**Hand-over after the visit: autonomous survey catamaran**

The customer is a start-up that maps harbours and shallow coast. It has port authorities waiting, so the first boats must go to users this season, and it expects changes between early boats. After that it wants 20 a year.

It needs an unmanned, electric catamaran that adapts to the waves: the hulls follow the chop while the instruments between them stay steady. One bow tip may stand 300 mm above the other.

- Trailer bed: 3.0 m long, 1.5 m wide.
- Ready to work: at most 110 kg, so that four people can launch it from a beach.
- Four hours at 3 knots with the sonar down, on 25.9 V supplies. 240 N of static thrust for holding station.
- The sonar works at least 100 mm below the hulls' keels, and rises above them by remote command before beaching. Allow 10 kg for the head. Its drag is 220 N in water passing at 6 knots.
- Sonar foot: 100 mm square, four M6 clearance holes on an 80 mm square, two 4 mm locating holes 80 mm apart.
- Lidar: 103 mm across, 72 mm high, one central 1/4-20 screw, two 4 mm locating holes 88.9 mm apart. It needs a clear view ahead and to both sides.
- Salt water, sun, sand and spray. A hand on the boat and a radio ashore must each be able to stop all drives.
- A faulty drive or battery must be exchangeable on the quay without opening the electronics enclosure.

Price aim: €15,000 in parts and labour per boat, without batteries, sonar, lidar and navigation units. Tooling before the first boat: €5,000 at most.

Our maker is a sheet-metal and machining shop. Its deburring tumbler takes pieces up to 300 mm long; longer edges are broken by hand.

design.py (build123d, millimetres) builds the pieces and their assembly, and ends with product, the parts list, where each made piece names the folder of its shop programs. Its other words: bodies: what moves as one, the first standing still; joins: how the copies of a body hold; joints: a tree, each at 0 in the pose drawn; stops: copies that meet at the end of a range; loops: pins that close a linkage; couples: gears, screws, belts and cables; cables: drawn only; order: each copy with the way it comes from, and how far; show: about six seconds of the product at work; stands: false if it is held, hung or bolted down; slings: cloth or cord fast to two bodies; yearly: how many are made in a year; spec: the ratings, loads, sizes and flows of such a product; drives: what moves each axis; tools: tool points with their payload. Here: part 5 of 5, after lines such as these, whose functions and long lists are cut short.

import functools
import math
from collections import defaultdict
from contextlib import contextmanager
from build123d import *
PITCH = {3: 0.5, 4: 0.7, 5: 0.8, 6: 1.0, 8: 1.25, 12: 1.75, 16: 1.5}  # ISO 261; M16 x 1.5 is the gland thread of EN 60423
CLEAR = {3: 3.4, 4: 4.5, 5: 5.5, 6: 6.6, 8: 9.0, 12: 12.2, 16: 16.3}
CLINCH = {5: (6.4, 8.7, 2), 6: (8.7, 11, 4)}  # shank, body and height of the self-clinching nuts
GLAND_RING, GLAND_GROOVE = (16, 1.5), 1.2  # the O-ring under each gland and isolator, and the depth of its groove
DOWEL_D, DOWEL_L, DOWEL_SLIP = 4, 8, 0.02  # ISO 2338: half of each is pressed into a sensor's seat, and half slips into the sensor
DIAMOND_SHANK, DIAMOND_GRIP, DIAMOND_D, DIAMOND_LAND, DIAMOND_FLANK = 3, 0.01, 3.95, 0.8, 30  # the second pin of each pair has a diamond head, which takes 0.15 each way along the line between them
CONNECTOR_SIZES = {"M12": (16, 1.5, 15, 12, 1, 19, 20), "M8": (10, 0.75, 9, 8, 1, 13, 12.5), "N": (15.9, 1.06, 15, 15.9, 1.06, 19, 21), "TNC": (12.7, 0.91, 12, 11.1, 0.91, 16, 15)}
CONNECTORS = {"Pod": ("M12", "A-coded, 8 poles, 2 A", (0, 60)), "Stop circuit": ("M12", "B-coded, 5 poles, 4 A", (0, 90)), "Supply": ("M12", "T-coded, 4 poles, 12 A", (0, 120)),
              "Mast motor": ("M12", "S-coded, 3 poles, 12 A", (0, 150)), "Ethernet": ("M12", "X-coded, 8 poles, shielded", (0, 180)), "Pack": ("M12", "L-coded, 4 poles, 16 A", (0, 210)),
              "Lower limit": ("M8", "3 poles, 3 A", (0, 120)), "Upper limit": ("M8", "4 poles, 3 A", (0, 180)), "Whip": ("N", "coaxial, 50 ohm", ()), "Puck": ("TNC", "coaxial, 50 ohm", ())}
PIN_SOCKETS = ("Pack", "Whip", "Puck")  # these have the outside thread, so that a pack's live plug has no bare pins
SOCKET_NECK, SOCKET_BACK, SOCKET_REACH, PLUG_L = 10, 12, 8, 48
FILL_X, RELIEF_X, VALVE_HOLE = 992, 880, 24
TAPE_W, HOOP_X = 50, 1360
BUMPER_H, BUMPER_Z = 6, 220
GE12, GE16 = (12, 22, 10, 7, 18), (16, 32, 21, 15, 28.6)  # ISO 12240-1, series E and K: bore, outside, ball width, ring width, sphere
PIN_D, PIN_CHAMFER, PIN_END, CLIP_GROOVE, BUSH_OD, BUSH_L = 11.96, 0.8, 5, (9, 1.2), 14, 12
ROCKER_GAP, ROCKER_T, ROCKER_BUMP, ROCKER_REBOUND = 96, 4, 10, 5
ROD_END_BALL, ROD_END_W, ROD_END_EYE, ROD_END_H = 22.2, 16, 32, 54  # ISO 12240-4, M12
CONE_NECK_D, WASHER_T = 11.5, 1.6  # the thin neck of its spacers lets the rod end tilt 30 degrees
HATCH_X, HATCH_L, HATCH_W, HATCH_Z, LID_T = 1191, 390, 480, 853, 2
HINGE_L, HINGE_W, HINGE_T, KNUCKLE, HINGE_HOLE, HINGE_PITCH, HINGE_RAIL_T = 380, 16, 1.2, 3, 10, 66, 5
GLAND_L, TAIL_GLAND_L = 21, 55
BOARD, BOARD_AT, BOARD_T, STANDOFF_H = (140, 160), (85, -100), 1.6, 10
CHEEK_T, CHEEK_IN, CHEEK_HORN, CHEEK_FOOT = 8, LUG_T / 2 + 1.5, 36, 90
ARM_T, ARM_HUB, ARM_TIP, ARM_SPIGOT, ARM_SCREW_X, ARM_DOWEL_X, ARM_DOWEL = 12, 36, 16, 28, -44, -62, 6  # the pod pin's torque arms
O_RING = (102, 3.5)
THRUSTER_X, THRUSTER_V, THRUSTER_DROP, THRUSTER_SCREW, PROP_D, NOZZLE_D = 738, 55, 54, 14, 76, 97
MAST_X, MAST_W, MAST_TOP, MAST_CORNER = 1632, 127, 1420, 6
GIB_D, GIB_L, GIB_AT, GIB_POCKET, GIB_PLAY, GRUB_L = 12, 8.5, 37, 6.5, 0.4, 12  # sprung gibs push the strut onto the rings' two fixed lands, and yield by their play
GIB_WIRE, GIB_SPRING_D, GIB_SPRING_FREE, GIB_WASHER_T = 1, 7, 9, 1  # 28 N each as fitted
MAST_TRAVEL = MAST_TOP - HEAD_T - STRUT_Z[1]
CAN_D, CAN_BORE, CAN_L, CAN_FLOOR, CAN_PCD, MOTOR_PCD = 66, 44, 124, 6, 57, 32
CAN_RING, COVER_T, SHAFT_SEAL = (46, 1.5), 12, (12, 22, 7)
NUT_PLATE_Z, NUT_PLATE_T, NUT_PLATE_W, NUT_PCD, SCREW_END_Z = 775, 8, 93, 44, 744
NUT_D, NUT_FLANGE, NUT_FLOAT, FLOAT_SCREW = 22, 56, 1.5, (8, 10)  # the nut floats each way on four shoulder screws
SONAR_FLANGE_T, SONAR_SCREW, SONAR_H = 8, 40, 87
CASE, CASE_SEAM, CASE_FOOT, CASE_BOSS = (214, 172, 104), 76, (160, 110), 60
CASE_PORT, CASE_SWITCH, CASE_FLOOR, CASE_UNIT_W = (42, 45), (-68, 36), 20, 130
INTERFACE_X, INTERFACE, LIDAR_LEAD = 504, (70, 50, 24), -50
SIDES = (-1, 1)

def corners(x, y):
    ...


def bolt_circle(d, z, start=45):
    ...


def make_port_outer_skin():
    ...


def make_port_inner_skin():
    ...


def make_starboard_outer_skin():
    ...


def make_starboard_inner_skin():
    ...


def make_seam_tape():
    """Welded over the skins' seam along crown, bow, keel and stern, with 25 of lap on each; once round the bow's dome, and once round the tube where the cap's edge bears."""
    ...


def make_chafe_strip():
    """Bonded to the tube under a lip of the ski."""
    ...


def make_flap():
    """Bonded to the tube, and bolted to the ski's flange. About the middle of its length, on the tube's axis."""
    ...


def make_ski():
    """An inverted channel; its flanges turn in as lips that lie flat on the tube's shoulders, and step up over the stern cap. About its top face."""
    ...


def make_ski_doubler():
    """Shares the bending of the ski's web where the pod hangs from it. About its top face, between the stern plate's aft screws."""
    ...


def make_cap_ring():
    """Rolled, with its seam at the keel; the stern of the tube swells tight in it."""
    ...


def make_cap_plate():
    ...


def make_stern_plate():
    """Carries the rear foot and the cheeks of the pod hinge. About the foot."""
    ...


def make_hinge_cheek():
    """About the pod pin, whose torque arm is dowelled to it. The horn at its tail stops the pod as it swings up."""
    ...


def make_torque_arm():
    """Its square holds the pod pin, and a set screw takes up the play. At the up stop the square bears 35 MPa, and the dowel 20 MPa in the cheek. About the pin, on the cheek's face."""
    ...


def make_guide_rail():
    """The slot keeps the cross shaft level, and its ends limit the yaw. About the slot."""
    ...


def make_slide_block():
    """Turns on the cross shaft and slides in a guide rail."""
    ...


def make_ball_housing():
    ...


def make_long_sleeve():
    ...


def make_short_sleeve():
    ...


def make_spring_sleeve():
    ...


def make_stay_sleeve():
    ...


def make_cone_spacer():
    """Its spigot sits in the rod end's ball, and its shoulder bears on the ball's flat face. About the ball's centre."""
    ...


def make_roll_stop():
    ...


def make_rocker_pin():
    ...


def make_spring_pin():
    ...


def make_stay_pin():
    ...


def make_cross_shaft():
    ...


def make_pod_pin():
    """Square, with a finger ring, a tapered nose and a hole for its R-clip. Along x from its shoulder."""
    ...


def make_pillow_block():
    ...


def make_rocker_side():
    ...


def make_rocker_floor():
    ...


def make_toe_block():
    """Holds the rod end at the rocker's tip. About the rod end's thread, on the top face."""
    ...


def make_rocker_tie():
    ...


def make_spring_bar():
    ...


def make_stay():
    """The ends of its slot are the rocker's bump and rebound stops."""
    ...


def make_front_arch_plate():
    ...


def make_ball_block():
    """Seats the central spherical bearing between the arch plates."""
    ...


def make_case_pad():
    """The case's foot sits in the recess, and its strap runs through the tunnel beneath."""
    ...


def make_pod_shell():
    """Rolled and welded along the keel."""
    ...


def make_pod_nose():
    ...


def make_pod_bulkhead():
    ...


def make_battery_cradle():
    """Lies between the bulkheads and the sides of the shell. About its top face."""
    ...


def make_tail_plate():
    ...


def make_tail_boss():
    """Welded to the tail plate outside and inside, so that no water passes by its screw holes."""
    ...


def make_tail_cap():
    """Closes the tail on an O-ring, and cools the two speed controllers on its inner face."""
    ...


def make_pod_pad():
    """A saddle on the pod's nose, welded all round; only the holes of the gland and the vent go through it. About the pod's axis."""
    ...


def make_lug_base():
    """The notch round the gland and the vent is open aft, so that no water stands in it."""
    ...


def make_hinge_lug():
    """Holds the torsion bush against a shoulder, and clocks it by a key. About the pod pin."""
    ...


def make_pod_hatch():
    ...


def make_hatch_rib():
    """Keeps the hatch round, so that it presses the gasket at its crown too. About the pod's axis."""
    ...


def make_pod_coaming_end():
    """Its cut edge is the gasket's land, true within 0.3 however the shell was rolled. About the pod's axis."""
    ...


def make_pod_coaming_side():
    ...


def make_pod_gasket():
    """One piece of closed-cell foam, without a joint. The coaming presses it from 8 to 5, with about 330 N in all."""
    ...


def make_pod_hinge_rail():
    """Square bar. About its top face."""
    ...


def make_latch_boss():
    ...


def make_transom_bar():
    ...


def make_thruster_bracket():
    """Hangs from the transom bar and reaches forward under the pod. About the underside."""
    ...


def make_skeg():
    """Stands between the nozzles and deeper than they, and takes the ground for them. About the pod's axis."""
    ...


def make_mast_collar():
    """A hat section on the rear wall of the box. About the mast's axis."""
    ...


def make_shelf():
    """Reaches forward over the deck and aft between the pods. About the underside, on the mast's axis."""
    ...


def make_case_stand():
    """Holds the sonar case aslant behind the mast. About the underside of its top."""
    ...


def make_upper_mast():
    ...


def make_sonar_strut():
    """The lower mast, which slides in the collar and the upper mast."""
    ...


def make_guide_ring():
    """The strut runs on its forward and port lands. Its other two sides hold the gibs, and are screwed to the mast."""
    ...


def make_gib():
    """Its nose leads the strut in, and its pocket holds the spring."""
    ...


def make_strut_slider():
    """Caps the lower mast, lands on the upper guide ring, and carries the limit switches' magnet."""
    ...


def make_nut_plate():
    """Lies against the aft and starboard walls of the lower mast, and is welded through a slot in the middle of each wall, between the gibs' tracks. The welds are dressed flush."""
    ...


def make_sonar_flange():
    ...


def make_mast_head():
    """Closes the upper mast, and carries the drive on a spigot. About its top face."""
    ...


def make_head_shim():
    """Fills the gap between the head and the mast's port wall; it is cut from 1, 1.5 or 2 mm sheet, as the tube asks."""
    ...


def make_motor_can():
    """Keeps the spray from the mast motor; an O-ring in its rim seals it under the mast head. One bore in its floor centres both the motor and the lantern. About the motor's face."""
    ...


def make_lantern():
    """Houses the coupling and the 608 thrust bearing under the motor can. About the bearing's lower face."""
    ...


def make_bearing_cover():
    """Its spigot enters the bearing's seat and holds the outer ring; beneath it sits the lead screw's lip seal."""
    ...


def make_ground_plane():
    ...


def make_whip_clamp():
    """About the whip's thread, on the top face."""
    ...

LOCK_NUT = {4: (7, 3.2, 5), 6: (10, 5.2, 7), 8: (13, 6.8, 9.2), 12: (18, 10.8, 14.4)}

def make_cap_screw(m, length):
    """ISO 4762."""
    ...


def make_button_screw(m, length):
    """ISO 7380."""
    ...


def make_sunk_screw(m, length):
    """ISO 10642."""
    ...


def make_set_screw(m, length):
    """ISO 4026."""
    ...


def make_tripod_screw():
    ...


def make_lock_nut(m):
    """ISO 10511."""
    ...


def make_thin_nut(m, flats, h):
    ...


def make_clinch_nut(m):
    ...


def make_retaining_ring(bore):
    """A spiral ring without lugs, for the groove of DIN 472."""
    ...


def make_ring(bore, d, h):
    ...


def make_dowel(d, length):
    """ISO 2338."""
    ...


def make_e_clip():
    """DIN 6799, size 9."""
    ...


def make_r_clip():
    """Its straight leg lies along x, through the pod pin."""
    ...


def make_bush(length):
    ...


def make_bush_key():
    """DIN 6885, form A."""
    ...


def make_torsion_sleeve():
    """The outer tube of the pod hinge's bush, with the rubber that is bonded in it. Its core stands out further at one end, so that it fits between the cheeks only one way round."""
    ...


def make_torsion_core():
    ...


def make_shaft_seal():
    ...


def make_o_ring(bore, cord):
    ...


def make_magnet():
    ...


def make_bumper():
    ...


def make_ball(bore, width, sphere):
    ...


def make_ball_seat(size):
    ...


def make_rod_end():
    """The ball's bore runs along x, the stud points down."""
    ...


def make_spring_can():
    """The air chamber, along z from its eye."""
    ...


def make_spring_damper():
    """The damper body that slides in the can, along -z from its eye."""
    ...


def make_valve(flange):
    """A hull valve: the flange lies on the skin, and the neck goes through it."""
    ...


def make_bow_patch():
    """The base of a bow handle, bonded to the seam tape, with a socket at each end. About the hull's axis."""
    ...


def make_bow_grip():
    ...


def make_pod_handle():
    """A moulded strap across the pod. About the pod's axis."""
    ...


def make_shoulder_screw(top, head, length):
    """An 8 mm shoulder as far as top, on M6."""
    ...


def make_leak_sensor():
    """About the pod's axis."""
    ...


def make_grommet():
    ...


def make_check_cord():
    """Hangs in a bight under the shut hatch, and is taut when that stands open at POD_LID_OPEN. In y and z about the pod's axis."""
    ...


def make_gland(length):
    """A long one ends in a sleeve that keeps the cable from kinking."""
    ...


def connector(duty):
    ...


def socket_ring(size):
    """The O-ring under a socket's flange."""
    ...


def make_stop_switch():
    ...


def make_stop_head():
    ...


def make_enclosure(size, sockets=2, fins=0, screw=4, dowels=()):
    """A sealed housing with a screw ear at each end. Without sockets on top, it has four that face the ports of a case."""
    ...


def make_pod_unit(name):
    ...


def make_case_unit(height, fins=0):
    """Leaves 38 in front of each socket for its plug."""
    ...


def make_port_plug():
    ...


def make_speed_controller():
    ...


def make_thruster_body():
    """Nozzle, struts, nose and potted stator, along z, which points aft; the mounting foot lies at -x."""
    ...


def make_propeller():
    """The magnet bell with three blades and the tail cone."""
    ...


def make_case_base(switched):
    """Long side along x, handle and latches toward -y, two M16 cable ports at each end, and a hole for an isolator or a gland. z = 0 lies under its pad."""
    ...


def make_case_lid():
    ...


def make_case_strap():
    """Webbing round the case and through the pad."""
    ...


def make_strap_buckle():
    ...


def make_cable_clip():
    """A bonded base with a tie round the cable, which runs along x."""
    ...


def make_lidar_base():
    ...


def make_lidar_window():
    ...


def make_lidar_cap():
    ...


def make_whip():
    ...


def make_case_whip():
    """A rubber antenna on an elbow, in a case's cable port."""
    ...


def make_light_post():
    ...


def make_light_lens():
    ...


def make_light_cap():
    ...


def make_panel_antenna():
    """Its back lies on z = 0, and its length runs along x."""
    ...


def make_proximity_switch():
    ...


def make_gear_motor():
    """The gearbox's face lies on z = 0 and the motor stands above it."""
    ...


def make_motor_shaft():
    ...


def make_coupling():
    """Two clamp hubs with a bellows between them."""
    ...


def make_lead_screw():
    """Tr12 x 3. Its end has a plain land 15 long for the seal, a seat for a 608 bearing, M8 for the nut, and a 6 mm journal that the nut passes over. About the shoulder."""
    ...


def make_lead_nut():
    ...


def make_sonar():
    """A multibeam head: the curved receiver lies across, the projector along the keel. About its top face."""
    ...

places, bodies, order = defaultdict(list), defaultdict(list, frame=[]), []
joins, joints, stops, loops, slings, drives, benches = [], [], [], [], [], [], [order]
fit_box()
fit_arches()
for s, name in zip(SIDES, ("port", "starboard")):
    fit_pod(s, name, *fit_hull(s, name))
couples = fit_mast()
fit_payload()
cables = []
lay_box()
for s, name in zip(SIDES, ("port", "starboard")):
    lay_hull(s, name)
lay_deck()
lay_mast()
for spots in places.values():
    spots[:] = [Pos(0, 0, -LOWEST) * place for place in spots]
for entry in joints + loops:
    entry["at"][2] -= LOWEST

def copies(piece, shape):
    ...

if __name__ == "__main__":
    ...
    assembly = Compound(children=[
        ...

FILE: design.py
        *copies("Ball block", make_ball_block()),  # Ball block
        *copies("Centre bearing ring", make_ball_seat(GE16)),  # Centre bearing ring
        *copies("Centre bearing ball", make_ball(*GE16[::2])),  # Centre bearing ball
        *copies("Centre retaining ring", make_retaining_ring(GE16[1])),  # Centre retaining ring
        *copies("Front arch plate", make_front_arch_plate()),  # Front arch plate
        *copies("Short sleeve", make_short_sleeve()),  # Short sleeve
        *copies("Roll stop", make_roll_stop()),  # Roll stop
        *copies("Ski", make_ski()),  # Ski
        *copies("Ski doubler", make_ski_doubler()),  # Ski doubler
        *copies("Clinch nut M6", make_clinch_nut(6)),  # Clinch nut M6
        *copies("Clinch nut M5", make_clinch_nut(5)),  # Clinch nut M5
        *copies("Cap ring", make_cap_ring()),  # Cap ring
        *copies("Cap plate", make_cap_plate()),  # Cap plate
        *copies("Bumper", make_bumper()),  # Bumper
        *copies("Pillow block", make_pillow_block()),  # Pillow block
        *copies("Bush", make_bush(BUSH_L)),  # Bush
        *copies("Stern plate", make_stern_plate()),  # Stern plate
        *copies("Hinge cheek", make_hinge_cheek()),  # Hinge cheek
        *copies("Torque arm", make_torque_arm()),  # Torque arm
        *copies("Dowel pin 6x20", make_dowel(ARM_DOWEL, CHEEK_T + ARM_T)),  # Dowel pin 6x20
        *copies("Ball housing", make_ball_housing()),  # Ball housing
        *copies("Foot bearing ring", make_ball_seat(GE12)),  # Foot bearing ring
        *copies("Foot bearing ball", make_ball(*GE12[::2])),  # Foot bearing ball
        *copies("Foot retaining ring", make_retaining_ring(GE12[1])),  # Foot retaining ring
        *copies("Long sleeve", make_long_sleeve()),  # Long sleeve
        *copies("Guide rail", make_guide_rail()),  # Guide rail
        *copies("Slide block", make_slide_block()),  # Slide block
        *copies("Port inner skin", make_port_inner_skin()),  # Port inner skin
        *copies("Fill valve", make_valve(62)),  # Fill valve
        *copies("Valve nut", make_thin_nut(VALVE_HOLE, 30, 10)),  # Valve nut
        *copies("Relief valve", make_valve(44)),  # Relief valve
        *copies("Port outer skin", make_port_outer_skin()),  # Port outer skin
        *copies("Seam tape", make_seam_tape()),  # Seam tape
        *copies("Chafe strip", make_chafe_strip()),  # Chafe strip
        *copies("Flap", make_flap()),  # Flap
        *copies("Bow patch", make_bow_patch()),  # Bow patch
        *copies("Bow grip", make_bow_grip()),  # Bow grip
        *copies("Flap washer", make_ring(6.4, 18, 1.6)),  # Flap washer
        *copies("Rocker floor", make_rocker_floor()),  # Rocker floor
        *copies("Rocker side", make_rocker_side()),  # Rocker side
        *copies("Short bush", make_bush(ROCKER_T + 1)),  # Short bush
        *copies("Toe block", make_toe_block()),  # Toe block
        *copies("Rocker tie", make_rocker_tie()),  # Rocker tie
        *copies("Spring can", make_spring_can()),  # Spring can
        *copies("Spring damper", make_spring_damper()),  # Spring damper
        *copies("Spring bar", make_spring_bar()),  # Spring bar
        *copies("Rod end", make_rod_end()),  # Rod end
        *copies("Rod end ball", make_ball(12, ROD_END_W, ROD_END_BALL)),  # Rod end ball
        *copies("Jam nut", make_thin_nut(12, 18, 6)),  # Jam nut
        *copies("Cone spacer", make_cone_spacer()),  # Cone spacer
        *copies("Spring sleeve", make_spring_sleeve()),  # Spring sleeve
        *copies("Rocker pin", make_rocker_pin()),  # Rocker pin
        *copies("E-clip", make_e_clip()),  # E-clip
        *copies("Stay", make_stay()),  # Stay
        *copies("Spring pin", make_spring_pin()),  # Spring pin
        *copies("Stay sleeve", make_stay_sleeve()),  # Stay sleeve
        *copies("Stay pin", make_stay_pin()),  # Stay pin
        *copies("Washer M8", make_ring(8.4, 16, WASHER_T)),  # Washer M8
        *copies("Cross shaft", make_cross_shaft()),  # Cross shaft
        *copies("Lock nut M8", make_lock_nut(8)),  # Lock nut M8
        *copies("Case pad", make_case_pad()),  # Case pad
        *copies("Case base", make_case_base(True)),  # Case base
        *copies("Computer case base", make_case_base(False)),  # Computer case base
        *copies("Hotel battery", make_case_unit(72)),  # Hotel battery
        *copies("Case lid", make_case_lid()),  # Case lid
        *copies("Port plug", make_port_plug()),  # Port plug
        *copies("Case strap", make_case_strap()),  # Case strap
        *copies("Strap buckle", make_strap_buckle()),  # Strap buckle
        *copies("Pod shell", make_pod_shell()),  # Pod shell
        *copies("Pod bulkhead", make_pod_bulkhead()),  # Pod bulkhead
        *copies("Battery cradle", make_battery_cradle()),  # Battery cradle
        *copies("Pod nose", make_pod_nose()),  # Pod nose
        *copies("Tail plate", make_tail_plate()),  # Tail plate
        *copies("Tail boss", make_tail_boss()),  # Tail boss
        *copies("Transom bar", make_transom_bar()),  # Transom bar
        *copies("Pod coaming side", make_pod_coaming_side()),  # Pod coaming side
        *copies("Pod coaming end", make_pod_coaming_end()),  # Pod coaming end
        *copies("Pod pad", make_pod_pad()),  # Pod pad
        *copies("Pod hinge rail", make_pod_hinge_rail()),  # Pod hinge rail
        *copies("Latch boss", make_latch_boss()),  # Latch boss
        *copies("Pod gland", make_gland(GLAND_L)),  # Pod gland
        *copies("Lug base", make_lug_base()),  # Lug base
        *copies("Hinge lug", make_hinge_lug()),  # Hinge lug
        *copies("Torsion sleeve", make_torsion_sleeve()),  # Torsion sleeve
        *copies("Torsion core", make_torsion_core()),  # Torsion core
        *copies("Bush key", make_bush_key()),  # Bush key
        *copies("Pod handle", make_pod_handle()),  # Pod handle
        *copies("Grommet", make_grommet()),  # Grommet
        *copies("Leak sensor", make_leak_sensor()),  # Leak sensor
        *copies("Propulsion battery", make_pod_unit("Propulsion battery")),  # Propulsion battery
        *copies("Contactor", make_pod_unit("Contactor")),  # Contactor
        *copies("Fuse block", make_pod_unit("Fuse block")),  # Fuse block
        *copies("Negative bus bar", make_pod_unit("Negative bus bar")),  # Negative bus bar
        *copies("Signal junction", make_pod_unit("Signal junction")),  # Signal junction
        *copies("Tail cap", make_tail_cap()),  # Tail cap
        *copies("O-ring", make_o_ring(*O_RING)),  # O-ring
        *copies("Speed controller", make_speed_controller()),  # Speed controller
        *copies("Tail gland", make_gland(TAIL_GLAND_L)),  # Tail gland
        *copies("Thruster bracket", make_thruster_bracket()),  # Thruster bracket
        *copies("Skeg", make_skeg()),  # Skeg
        *copies("Thruster", make_thruster_body()),  # Thruster
        *copies("Propeller", make_propeller()),  # Propeller
        *copies("Anode", make_ring(CLEAR[6], 40, 12)),  # Anode
        *copies("Pod gasket", make_pod_gasket()),  # Pod gasket
        *copies("Pod hatch", make_pod_hatch()),  # Pod hatch
        *copies("Hatch rib", make_hatch_rib()),  # Hatch rib
        *copies("Check cord", make_check_cord()),  # Check cord
        *copies("Pod pin", make_pod_pin()),  # Pod pin
        *copies("R-clip", make_r_clip()),  # R-clip
        *copies("Starboard inner skin", make_starboard_inner_skin()),  # Starboard inner skin
        *copies("Starboard outer skin", make_starboard_outer_skin()),  # Starboard outer skin
        *copies("Shelf", make_shelf()),  # Shelf
        *copies("Mast collar", make_mast_collar()),  # Mast collar
        *copies("Upper mast", make_upper_mast()),  # Upper mast

        *copies("Case stand", make_case_stand()),  # Case stand
        *copies("Guide ring", make_guide_ring()),  # Guide ring
        *copies("Gib", make_gib()),  # Gib
        *copies("Gib spring", make_ring(GIB_SPRING_D - 2 * GIB_WIRE, GIB_SPRING_D, GIB_POCKET + GIB_PLAY)),  # Gib spring
        *copies("Gib washer", make_ring(4.3, GIB_D, GIB_WASHER_T)),  # Gib washer
        *copies("Grub screw", make_set_screw(8, GRUB_L)),  # Grub screw
        *copies("Grub nut", make_thin_nut(8, 13, 4)),  # Grub nut
        *copies("Sonar strut", make_sonar_strut()),  # Sonar strut
        *copies("Nut plate", make_nut_plate()),  # Nut plate
        *copies("Sonar flange", make_sonar_flange()),  # Sonar flange
        *copies("Strut slider", make_strut_slider()),  # Strut slider
        *copies("Lock nut M4", make_lock_nut(4)),  # Lock nut M4
        *copies("Magnet", make_magnet()),  # Magnet
        *copies("Motor can", make_motor_can()),  # Motor can
        *copies("Gear motor", make_gear_motor()),  # Gear motor
        *copies("Motor shaft", make_motor_shaft()),  # Motor shaft
        *copies("Lantern", make_lantern()),  # Lantern
        *copies("Lead screw", make_lead_screw()),  # Lead screw
        *copies("Lead nut", make_lead_nut()),  # Lead nut
        *copies("Float screw", make_shoulder_screw(FLOAT_SCREW[1], 5.5, 11)),  # Float screw
        *copies("Bearing cover", make_bearing_cover()),  # Bearing cover
        *copies("Shaft seal", make_shaft_seal()),  # Shaft seal
        *copies("Bearing inner ring", make_ring(8, 12.5, 7)),  # Bearing inner ring
        *copies("Bearing outer ring", make_ring(12.7, 22, 7)),  # Bearing outer ring
        *copies("Coupling", make_coupling()),  # Coupling
        *copies("Can seal", make_o_ring(*CAN_RING)),  # Can seal
        *copies("Mast head", make_mast_head()),  # Mast head
        *copies("Head shim", make_head_shim()),  # Head shim
        *copies("Whip clamp", make_whip_clamp()),  # Whip clamp
        *copies("Whip antenna", make_whip()),  # Whip antenna
        *copies("Light post", make_light_post()),  # Light post
        *copies("Light lens", make_light_lens()),  # Light lens
        *copies("Light cap", make_light_cap()),  # Light cap
        *copies("Ground plane", make_ground_plane()),  # Ground plane
        *copies("Panel antenna", make_panel_antenna()),  # Panel antenna
        *copies("Proximity switch", make_proximity_switch()),  # Proximity switch
        *copies("Sonar head", make_sonar()),  # Sonar head
        *copies("Stop switch", make_stop_switch()),  # Stop switch
        *copies("Stop button", make_stop_head()),  # Stop button
        *copies("Stop switch nut", make_thin_nut(22, 25, 6)),  # Stop switch nut
        *copies("Lidar base", make_lidar_base()),  # Lidar base
        *copies("Lidar window", make_lidar_window()),  # Lidar window
        *copies("Lidar cap", make_lidar_cap()),  # Lidar cap
        *copies("Tripod screw", make_tripod_screw()),  # Tripod screw
        *copies("Lidar interface", make_enclosure(INTERFACE)),  # Lidar interface
        *copies("Lidar computer", make_case_unit(50, 8)),  # Lidar computer
        *copies("Data radio", make_case_unit(44, 6)),  # Data radio
        *copies("Case whip", make_case_whip()),  # Case whip
        *copies("Sonar processor", make_case_unit(58, 8)),  # Sonar processor
        *copies("Cable clip", make_cable_clip()),  # Cable clip
        *copies("Button screw M3x5", make_button_screw(3, 5)),  # Button screw M3x5
        *copies("Button screw M3x6", make_button_screw(3, 6)),  # Button screw M3x6
        *copies("Button screw M4x12", make_button_screw(4, 12)),  # Button screw M4x12
        *copies("Button screw M5x12", make_button_screw(5, 12)),  # Button screw M5x12
        *copies("Button screw M5x16", make_button_screw(5, 16)),  # Button screw M5x16
        *copies("Button screw M6x10", make_button_screw(6, 10)),  # Button screw M6x10
        *copies("Button screw M6x12", make_button_screw(6, 12)),  # Button screw M6x12
        *copies("Button screw M6x16", make_button_screw(6, 16)),  # Button screw M6x16
        *copies("Button screw M6x20", make_button_screw(6, 20)),  # Button screw M6x20
        *copies("Button screw M6x65", make_button_screw(6, 65)),  # Button screw M6x65
        *copies("Cap screw M3x20", make_cap_screw(3, 20)),  # Cap screw M3x20
        *copies("Cap screw M3x6", make_cap_screw(3, 6)),  # Cap screw M3x6
        *copies("Cap screw M4x12", make_cap_screw(4, 12)),  # Cap screw M4x12
        *copies("Cap screw M4x16", make_cap_screw(4, 16)),  # Cap screw M4x16
        *copies("Cap screw M4x25", make_cap_screw(4, 25)),  # Cap screw M4x25
        *copies("Cap screw M4x70", make_cap_screw(4, 70)),  # Cap screw M4x70
        *copies("Cap screw M4x8", make_cap_screw(4, 8)),  # Cap screw M4x8
        *copies("Cap screw M5x10", make_cap_screw(5, 10)),  # Cap screw M5x10
        *copies("Cap screw M5x14", make_cap_screw(5, 14)),  # Cap screw M5x14
        *copies("Cap screw M5x45", make_cap_screw(5, 45)),  # Cap screw M5x45
        *copies("Cap screw M6x14", make_cap_screw(6, 14)),  # Cap screw M6x14
        *copies("Cap screw M6x16", make_cap_screw(6, 16)),  # Cap screw M6x16
        *copies("Cap screw M6x25", make_cap_screw(6, 25)),  # Cap screw M6x25
        *copies("Cap screw M6x35", make_cap_screw(6, 35)),  # Cap screw M6x35
        *copies("Cap screw M8x35", make_cap_screw(8, 35)),  # Cap screw M8x35
        *copies("Cap screw M8x65", make_cap_screw(8, 65)),  # Cap screw M8x65
        *copies("Cap screw M8x75", make_cap_screw(8, 75)),  # Cap screw M8x75
        *copies("Set screw M5x16", make_set_screw(5, 16)),  # Set screw M5x16
        *copies("Sunk screw M5x12", make_sunk_screw(5, 12)),  # Sunk screw M5x12
        *copies("Sunk screw M5x16", make_sunk_screw(5, 16)),  # Sunk screw M5x16
        *copies("Sunk screw M6x20", make_sunk_screw(6, 20)),  # Sunk screw M6x20
    ])

ALUMINIUM, BAR, STAINLESS, ACETAL = "aluminium 5052-H32", "aluminium 6061-T6", "stainless steel 316", "acetal (POM)"
YELLOW, BLACK = "#f5d313 plastic", "black anodised"


def made(material, finish, *names, **more):
    return {name: {"folder": name.lower().replace(" ", "_"), "material": material, "finish": finish, **more} for name in names}


def thread(male, d, start, end, pitch=None):
    return {"male": male, "d": d, "pitch": pitch or PITCH[d], "from": list(start), "to": list(end)}


def stud(d, length, pitch=None):
    return [thread(True, d, (0, 0, 0), (0, 0, -length), pitch)]


def bought(what, material, finish, grams, threads=None, **more):
    return {"bought": what, "material": material, "finish": finish, "grams": grams, **({"threads": threads} if threads else {}), **more}


def standard(what):
    return {"bought": what, "material": STAINLESS, "finish": "stainless steel"}


def connector_pair(duty):
    """A duty's socket and plug."""
    size, code, _ = CONNECTORS[duty]
    neck, neck_pitch, _, d, pitch, *_ = connector(duty)
    pins = duty in PIN_SOCKETS
    root, tip = (0, 0, SOCKET_NECK), (0, 0, SOCKET_NECK + (SOCKET_REACH if pins else 0.5 - SOCKET_REACH))
    return {f"{duty} socket": bought(f"rear-mount bulkhead socket {size}, {code}, with a flat on its neck and its lead, IP67", "brass", "nickel-plated", round(0.09 * neck**2),
                                     [thread(True, neck, (0, 0, 0), root, neck_pitch), thread(pins, d, root, tip, pitch)]),
            f"{duty} plug": bought(f"cable plug {size}, {code}, with a screw ring, IP67", "brass", "nickel-plated", round(0.15 * neck**2), [thread(not pins, d, root, tip, pitch)])}


SCREW_STANDARDS = {"Cap": "ISO4762", "Button": "ISO7380", "Sunk": "ISO10642", "Set": "ISO4026"}
CASE_NAME = "sealed case 214 x 172 x 98, IP67, with cable ports"
CASE_THREADS = [thread(False, 4, (s * CASE_BOSS, 0, CASE_FLOOR), (s * CASE_BOSS, 0, CASE_FLOOR - 10)) for s in SIDES] + [
    thread(False, 16, *[(s * (CASE[0] / 2 - depth), t * CASE_PORT[0], CASE_PORT[1]) for depth in (0, 9)]) for s, t in corners(1, 1)]
THRUSTER_NAME = "flooded brushless thruster motor 24 V 380 W with 76 mm propeller, 63 N, threaded inserts"
MOTOR_NAME = "brushed planetary gear motor 42 mm, 24 V 2.8 A, 420 rpm, 0.8 N m"
LIDAR_NAME, LIGHT_NAME = "16-beam lidar 103 mm, 24 V 8 W, IP67", "all-round LED light 24 V 2 W on a post, IP67"
SPRING_NAME = "air spring with damper, negative chamber and rubber end stops, 213 between eyes, 20 stroke; pumped to 360 N at 5.5, 780 N at 11.5 and 1250 N at 15.5"
TORSION_NAME = "bonded rubber torsion bush 62 x 58, stainless tubes, 16 square bore, keyseat 5 degrees off it, 4.8 N m a degree, 30 degrees each way"
LID_STAY_NAME = "telescopic lid stay, stainless, 240 shut and 352 open, latches when open"
STRAP_NAME = "webbing band 25 mm with cam buckle"
STOP_NAME = "emergency stop button 22 mm, 40 mm head, twist release, 2 NC, IP67"

pieces = {
    **made("fabric", YELLOW, "Port outer skin", "Port inner skin", "Starboard outer skin", "Starboard inner skin", "Flap", "Chafe strip"),
    **made(ALUMINIUM, "aluminium", "Ski", "Cap ring", "Cap plate", "Box pan", "Box deck", "Coaming half", "Box hatch", "Equipment tray", "Lidar boom", "Leg doubler", "Wall doubler", "Pod shell", "Pod nose", "Pod bulkhead",
           "Battery cradle", "Tail plate", "Thruster bracket", "Skeg", "Mast collar", "Shelf", "Case stand", "Ground plane", "Pod coaming end", "Pod coaming side", "Head shim", "Ski doubler", "Boom post half"),
    **made(ALUMINIUM, "white paint", "Pod hatch", "Hatch rib"),
    **made(BAR, "aluminium", "Stern plate", "Hinge cheek", "Guide rail", "Foot yoke", "Rocker side", "Rocker floor", "Stay", "Front arch plate", "Stern arch plate", "Nose plate", "Nose cup", "Hinge rail", "Weld boss", "Deck post", "Stay lug",
           "Tail boss", "Tail cap", "Pod pad", "Transom bar", "Upper mast", "Sonar strut", "Nut plate", "Sonar flange", "Pod hinge rail", "Latch boss"),
    **made(BAR, BLACK, "Ball housing", "Pillow block", "Toe block", "Rocker tie", "Truss spacer", "Roll stop", "Ball block", "Leg block", "Lug base", "Hinge lug", "Mast head", "Motor can", "Lantern", "Bearing cover", "Whip clamp"),
    **made(STAINLESS, "stainless steel", "Cross shaft", "Rocker pin", "Spring pin", "Stay pin", "Pod pin", "Spring bar", "Stub pin", "Short sleeve", "Cone spacer", "Torque arm"),
    **made(ACETAL, "black plastic", "Long sleeve", "Spring sleeve", "Stay sleeve", "Case pad", "Guide ring", "Gib", "Strut slider", "Slide block"),
    **made("foam", "black rubber", "Box gasket", "Pod gasket"),
    **made("FR4", "green", "Control board"),
    **{name: standard(f"{SCREW_STANDARDS[name.split()[0]]} {name.split()[2]}") for name in places if name.split()[0] in SCREW_STANDARDS and name.split()[1] == "screw"},
    **{f"Lock nut M{m}": standard(f"ISO10511 M{m}") for m in LOCK_NUT},
    **{f"Clinch nut M{m}": standard(f"CLINCH M{m}") for m in CLINCH},
    "Jam nut": standard("ISO4035 M12"),
    "Grub nut": standard("ISO4035 M8x1"),
    "Grub screw": bought(f"set screw M8 x 1 x {GRUB_L}, flat point, stainless", STAINLESS, "stainless steel", 3.5, stud(8, GRUB_L, 1)),
    "Shoulder screw": bought("low-head shoulder screw 8 x 6, M6 x 6, stainless", STAINLESS, "stainless steel", 7, stud(6, 6)),
    "Float screw": bought("shoulder screw ISO7379 8 x 10, M6, stainless", STAINLESS, "stainless steel", 11, stud(6, 11)),
    "Dowel pin 4x8": standard(f"ISO2338 {DOWEL_D}x{DOWEL_L}"),
    "Diamond pin": bought(f"diamond locating pin, shank {DIAMOND_SHANK} m6 x {DOWEL_L / 2:g}, head {DIAMOND_D} x {DOWEL_L / 2:g} with {DIAMOND_LAND} lands, stainless", STAINLESS, "stainless steel", 0.5),
    "Dowel pin 6x20": standard(f"ISO2338 {ARM_DOWEL}x{CHEEK_T + ARM_T}"),
    "Gib spring": bought(f"compression spring, wire {GIB_WIRE}, {GIB_SPRING_D} outside, free length {GIB_SPRING_FREE}, 3 active coils, ends ground, 13.5 N a mm", "stainless spring steel 301", "stainless steel", 0.6),
    "Gib washer": bought("large washer ISO7093 M4, 12 x 1, stainless", STAINLESS, "stainless steel", 0.8),
    "R-clip": bought("spring clip (R-clip) 2.5 x 55 for a 16 mm pin, stainless spring wire", "stainless spring steel 301", "stainless steel", 5, flexible=True),
    **{f"Blind nut M{m}": bought(f"self-clinching nut M{m} with a closed end, stainless", STAINLESS, "stainless steel", m - 1.5, [thread(False, m, (0, 0, -0.9), (0, 0, m + 2.5))]) for m in CLINCH},
    **{f"{where} retaining ring": bought(f"spiral bore circlip {d} for the groove of DIN 472, stainless", STAINLESS, "stainless steel", grams, flexible=True) for where, d, grams in (("Foot", 22, 1), ("Centre", 32, 2))},
    "Washer M8": standard("ISO7089 M8"),
    "Washer M12": standard("ISO7089 M12"),
    "E-clip": standard("DIN6799 9"),
    "Standoff": standard(f"STANDOFF M3x{STANDOFF_H}"),
    "Bearing inner ring": standard("BEARING 608"),
    "Bearing outer ring": standard("BEARING 608"),
    "Rivet": standard(f"RIVET 3x{LID_T + HINGE_T}"),
    "O-ring": {"bought": f"ORING {O_RING[0]}x{O_RING[1]}", "material": "rubber EPDM"},
    "Gland seal": {"bought": f"ORING {GLAND_RING[0]}x{GLAND_RING[1]}", "material": "rubber EPDM"},
    "Can seal": {"bought": f"ORING {CAN_RING[0]}x{CAN_RING[1]}", "material": "rubber EPDM"},
    "Shaft seal": bought("lip seal 12 x 22 x 7, NBR with a stainless spring", "rubber NBR", "black rubber", 4),
    "Seam tape": bought(f"seam tape {TAPE_W} x 1 of polyurethane-coated fabric, cut to 5100", "fabric", YELLOW, 280, flexible=True),
    "Check cord": bought("polyester cord 3 mm with an eye at each end, 2 kN", "fabric", "black plastic", 3, flexible=True),
    "Magnet": {"bought": "MAGNET 6x3"},
    "Cable clip": bought("bond-on cable tie mount 19 x 19 with its tie", "PA6", "black plastic", 1),
    "Bumper": {"bought": f"FOOT 20x{BUMPER_H}"},
    "Flap washer": bought("large washer ISO7093 M6, 18 x 1.6, stainless", STAINLESS, "stainless steel", 2.8),
    "Tripod screw": bought("button head screw 1/4-20 UNC x 7/16, stainless", STAINLESS, "stainless steel", 4, stud(6.35, 11.1, 1.27)),
    "Bush": bought("flanged plain bush 12 x 14 x 12, flange 20, plastic", "filled pa6 with solid lubricant", "dark grey plastic", 0.94),
    "Short bush": bought("flanged plain bush 12 x 14 x 5, flange 20, plastic", "filled pa6 with solid lubricant", "dark grey plastic", 0.5),
    "Torsion sleeve": bought(TORSION_NAME, "stainless steel and rubber", "black rubber", 430),
    "Bush key": bought("parallel key DIN6885 A 5 x 5 x 45, stainless", STAINLESS, "stainless steel", 8.7),
    "Torsion core": bought(TORSION_NAME, STAINLESS, "stainless steel", 270),
    "Hatch stay sleeve": bought(LID_STAY_NAME, STAINLESS, "stainless steel", 110),
    "Hatch stay rod": bought(LID_STAY_NAME, STAINLESS, "stainless steel", 55),
    **{name: entry for duty in CONNECTORS for name, entry in connector_pair(duty).items()},
    **{f"{size} socket seal": {"bought": "ORING {}x{}".format(*socket_ring(size)), "material": "rubber EPDM"} for size in ("M8", "TNC")},
    **{f"{size} socket nut": bought(f"panel nut {words}", "brass", "nickel-plated", 2, [thread(False, CONNECTOR_SIZES[size][0], (0, 0, 0), (0, 0, 2.8), CONNECTOR_SIZES[size][1])])
       for size, words in (("M8", "M10 x 0.75"), ("N", "5/8-24 UNEF"), ("TNC", "1/2-28 UNEF"))},
    "Pod gland": bought("marine cable gland M16 x 1.5 with long thread, cable 5 to 9 mm, UV-proof polyamide, IP68", "PA6", "black plastic", 7, stud(16, 8)),
    "Vent": bought("membrane vent M16 x 1.5, 4 l a minute at 70 mbar, IP68", "PA6", "dark grey plastic", 5, stud(16, 8)),
    "Tail gland": bought("marine cable gland M16 x 1.5 with a strain-relief sleeve, cable 5 to 9 mm, nickel-plated, IP68", "brass", "nickel-plated", 48, stud(16, 8)),
    "Gland": bought("marine cable gland M16 x 1.5 with long thread, cable 5 to 9 mm, nickel-plated, IP68", "brass", "nickel-plated", 26, stud(16, 8)),
    "Gland nut": bought("gland locknut M16 x 1.5", "brass", "nickel-plated", 2, [thread(False, 16, (0, 0, 0), (0, 0, 2.8))]),
    "Anode": bought("zinc disc anode 40 x 12", "zinc", "grey zinc", 105),
    "Centre bearing ring": bought("spherical plain bearing 16 x 32 x 21, series K, stainless, lined", STAINLESS, "stainless steel", 32),
    "Centre bearing ball": bought("spherical plain bearing 16 x 32 x 21, series K, stainless, lined", STAINLESS, "chrome", 52),
    "Foot bearing ring": bought("spherical plain bearing GE12, stainless, lined", STAINLESS, "stainless steel", 8),
    "Foot bearing ball": bought("spherical plain bearing GE12, stainless, lined", STAINLESS, "chrome", 9),
    "Rod end": bought("rod end M12, male, right-hand, bore 12, stainless", STAINLESS, "stainless steel", 59, [thread(True, 12, (0, 0, -21), (0, 0, -ROD_END_H))]),
    "Rod end ball": bought("rod end M12, male, right-hand, bore 12, stainless", STAINLESS, "chrome", 26),
    "Spring can": bought(SPRING_NAME, "aluminium", BLACK, 190),
    "Spring damper": bought(SPRING_NAME, "aluminium", BLACK, 110),
    "Fill valve": bought("inflation valve for boat tubes, 24 mm neck", "PA6", "dark grey plastic", 35, stud(VALVE_HOLE, 22, 2)),
    "Relief valve": bought("relief valve for boat tubes, 0.25 bar, 24 mm neck", "PA6", "dark grey plastic", 25, stud(VALVE_HOLE, 22, 2)),
    "Valve nut": bought("valve back nut M24 x 2", "PA6", "dark grey plastic", 5, [thread(False, VALVE_HOLE, (0, 0, 0), (0, 0, 10), 2)]),
    "Bow patch": bought("bond-on boat handle, 130 span", "rubber CR", YELLOW, 50),
    "Bow grip": bought("bond-on boat handle, 130 span", "rubber CR", "black rubber", 60),
    "Pull handle": bought("bridge handle, 120 centres", "PA6-GF30", "#4d4a38 plastic", 50),
    "Pod handle": bought("strap handle with a steel core, 160 centres", "PVC", "black plastic", 60),
    "Hinge fixed leaf": bought("piano hinge 32 x 1.2, stainless, sold undrilled, cut to 380", STAINLESS, "stainless steel", 95),
    "Hinge moving leaf": bought("piano hinge 32 x 1.2, stainless, sold undrilled, cut to 380", STAINLESS, "stainless steel", 75),
    "Latch stud": bought("wing-turn latch with friction spring, M6, stainless", STAINLESS, "stainless steel", 8, stud(6, 7)),
    "Latch wing": bought("wing-turn latch with friction spring, M6, stainless", STAINLESS, "stainless steel", 25),
    "Isolator": bought("sealed rotary isolator switch 32 V 20 A, M16 with two flats", "PA6", "red plastic", 30, stud(16, 9)),
    "Stop switch": bought(STOP_NAME, "PA6", "black plastic", 42, stud(22, 13, 1.5)),
    "Stop button": bought(STOP_NAME, "PA6", "red plastic", 14),
    "Stop switch nut": bought("panel nut M22 x 1.5", "PA6", "grey plastic", 4, [thread(False, 22, (0, 0, 0), (0, 0, 6), 1.5)]),
    **{name: bought(CASE_NAME, "PP", "#aeb0b7 plastic", 420, CASE_THREADS) for name in ("Case base", "Computer case base")},
    "Case lid": bought(CASE_NAME, "PP", "#aeb0b7 plastic", 200),
    "Case strap": bought(STRAP_NAME, "fabric", "black plastic", 25, flexible=True),
    "Strap buckle": bought(STRAP_NAME, "zinc", "black paint", 35),
    "Port plug": bought("blanking plug M16 x 1.5, IP68", "PA6", "dark grey plastic", 3, stud(16, 8)),
    "Hotel battery": bought("lithium-ion battery pack 25.9 V 10 Ah with protection, thermistor, 15 A fuse and output diode", "ABS", "blue plastic", 1600),
    "Propulsion battery": bought("lithium-ion battery pack 25.9 V 30 Ah with protection, thermistor, 40 A fuse, CAN report, leak input, off switch and charging socket", "ABS", "blue plastic", 4500),
    "Contactor": bought("sealed contactor 60 A, two main studs, 24 V 0.15 A coil on a plug", "PA6", "black plastic", 180),
    "Fuse block": bought("covered fuse block 32 V, one feed and two branches, each with a 20 A blade fuse", "PA6", "black plastic", 55),
    "Grommet": bought("rubber grommet for a 12 mm hole, 12 x 8, 3 mm panel", "rubber", "black rubber", 1, flexible=True),
    "Leak sensor": bought("self-adhesive water sensor 100 x 20, potted, with its lead", "TPE", "black rubber", 12),
    "Negative bus bar": bought("covered bus bar 100 A, three studs", "PA6", "black plastic", 60),
    "Signal junction": bought("potted signal junction block, five sockets, with CAN terminator", "PA6", "grey plastic", 70),
    "Speed controller": bought("brushless speed controller 50 V 30 A, limits set to 16 A and 380 W, soft start, isolated throttle and CAN, reversing, potted", "aluminium", "blue paint", 45),
    "Thruster": bought(THRUSTER_NAME, "PC", "black plastic", 300, [thread(False, 5, (-THRUSTER_DROP, 0, s * THRUSTER_SCREW), (11 - THRUSTER_DROP, 0, s * THRUSTER_SCREW)) for s in SIDES]),
    "Propeller": bought(THRUSTER_NAME, "PC", "dark grey plastic", 130),
    "Navigation computer": bought("fanless navigation computer 24 V 20 W", "aluminium", BLACK, 1100),
    "Inertial and satellite unit": bought("inertial and satellite navigation unit 24 V 3 W", "aluminium", "red paint", 180),
    "Ethernet switch": bought("Ethernet switch, 4 ports with passive power, 24 V 3 W", "aluminium", "dark grey paint", 220),
    "Remote-control receiver": bought("remote-control receiver 5 V with kill relay", "ABS", "black plastic", 35),
    "Lidar computer": bought("fanless lidar computer 24 V 10 W", "aluminium", BLACK, 700),
    "Data radio": bought("data radio 24 V 6 W", "aluminium", "dark grey paint", 400),
    "Sonar processor": bought("sonar processor 24 V 12 W, with an 18 W output for its head", "aluminium", BLACK, 1200),
    "Sonar head": bought("multibeam sonar head 400 kHz", "PVC", "black plastic", 2400),
    "Lidar base": bought(LIDAR_NAME, "aluminium", "light grey paint", 330, [thread(False, 6.35, (0, 0, 0), (0, 0, 8), 1.27)]),
    "Lidar window": bought(LIDAR_NAME, "PC", "#0c1410 plastic", 380),
    "Lidar cap": bought(LIDAR_NAME, "aluminium", "light grey paint", 120),
    "Lidar interface": bought("lidar interface box 24 V, IP67", "aluminium", "chrome", 150),
    "Satellite puck": bought("self-adhesive satellite antenna 58 mm", "ABS", "dark grey plastic", 70),
    "Whip antenna": bought("whip antenna 2.4 GHz with bulkhead socket", "ABS", "black plastic", 90, stud(16, 22)),
    "Case whip": bought("rubber elbow antenna 900 MHz on an M16 foot", "TPE", "black rubber", 25, stud(16, 8)),
    "Panel antenna": bought("panel antenna 5 GHz", "ASA", "white plastic", 220),
    "Light post": bought(LIGHT_NAME, "PA6", "black plastic", 70, stud(8, 7)),
    "Light lens": bought(LIGHT_NAME, "PC", "white plastic", 30),
    "Light cap": bought(LIGHT_NAME, "PA6", "dark grey plastic", 15),
    "Proximity switch": bought("magnetic proximity switch M8 x 1 with lock nut, NPN, 10 mm range, 24 V 0.2 W, IP67", "brass", "black plastic", 20, stud(8, 2.8, 1)),
    "Gear motor": bought(MOTOR_NAME, "steel and zinc", "steel", 630, [thread(False, 4, p, (*p[:2], 8)) for p in bolt_circle(MOTOR_PCD, 0)]),
    "Motor shaft": bought(MOTOR_NAME, "steel C45", "steel", 12),
    "Coupling": bought("bellows coupling with clamp hubs 6 x 8, 18 x 26, 1.5 N m, 0.15 offset, 1.5 degrees", STAINLESS, "stainless steel", 28),
    "Lead screw": bought("lead screw and nut Tr12 x 3, 520 long, stainless and bronze", STAINLESS, "stainless steel", 350, [thread(True, 8, (0, 0, 6), (0, 0, 17))]),
    "Lead nut": bought("lead screw and nut Tr12 x 3, 520 long, stainless and bronze", "phosphor bronze", "bronze", 210, [thread(False, 6, p, (*p[:2], 8)) for p in bolt_circle(NUT_PCD, 0)]),
}


def under_way(beat, roll, port, starboard, mast):
    move = {"arch.turn": roll, "port rocker": port, "starboard rocker": starboard, "mast": mast, "port pod": round(0.55 * roll - 0.5 * port), "starboard pod": round(-0.55 * roll - 0.5 * starboard)}
    return {"move": move | {drive["joint"]: 1080 * beat for drive in drives if "propeller" in drive["joint"]}, "seconds": 1.3}


product = {
    "name": "8 autonomous survey catamaran",
    "yearly": 20,
    "pieces": pieces,
    "bodies": dict(bodies),
    "joins": joins,
    "joints": joints,
    "stops": stops,
    "loops": loops,
    "slings": slings,
    "couples": couples,
    "drives": drives,
    "tools": [{"on": "Sonar flange-1", "at": [MAST_X, 0, SONAR_H], "payload_kg": 10}],
    "stands": False,  # the water holds it, or a trailer under its hulls
    "cables": cables,
    "order": order,
    "show": [under_way(1, 0, 0, 0, MAST_TRAVEL), under_way(2, 12, 4, -3, MAST_TRAVEL), under_way(3, -12, -3, 4, MAST_TRAVEL), under_way(4, 0, 8, 8, MAST_TRAVEL / 2), under_way(5, 0, 0, 0, 0)],
    # The loads are the lowered sonar's drag at 6 knots, and a thruster's pull.
    "spec": {"grams": 102000, "volts": 25.9, "loads": [{"on": "Sonar head-1", "newtons": 220, "way": [1, 0, 0]}, {"on": "Thruster-1", "newtons": 63, "way": [-1, 0, 0]}]},
}
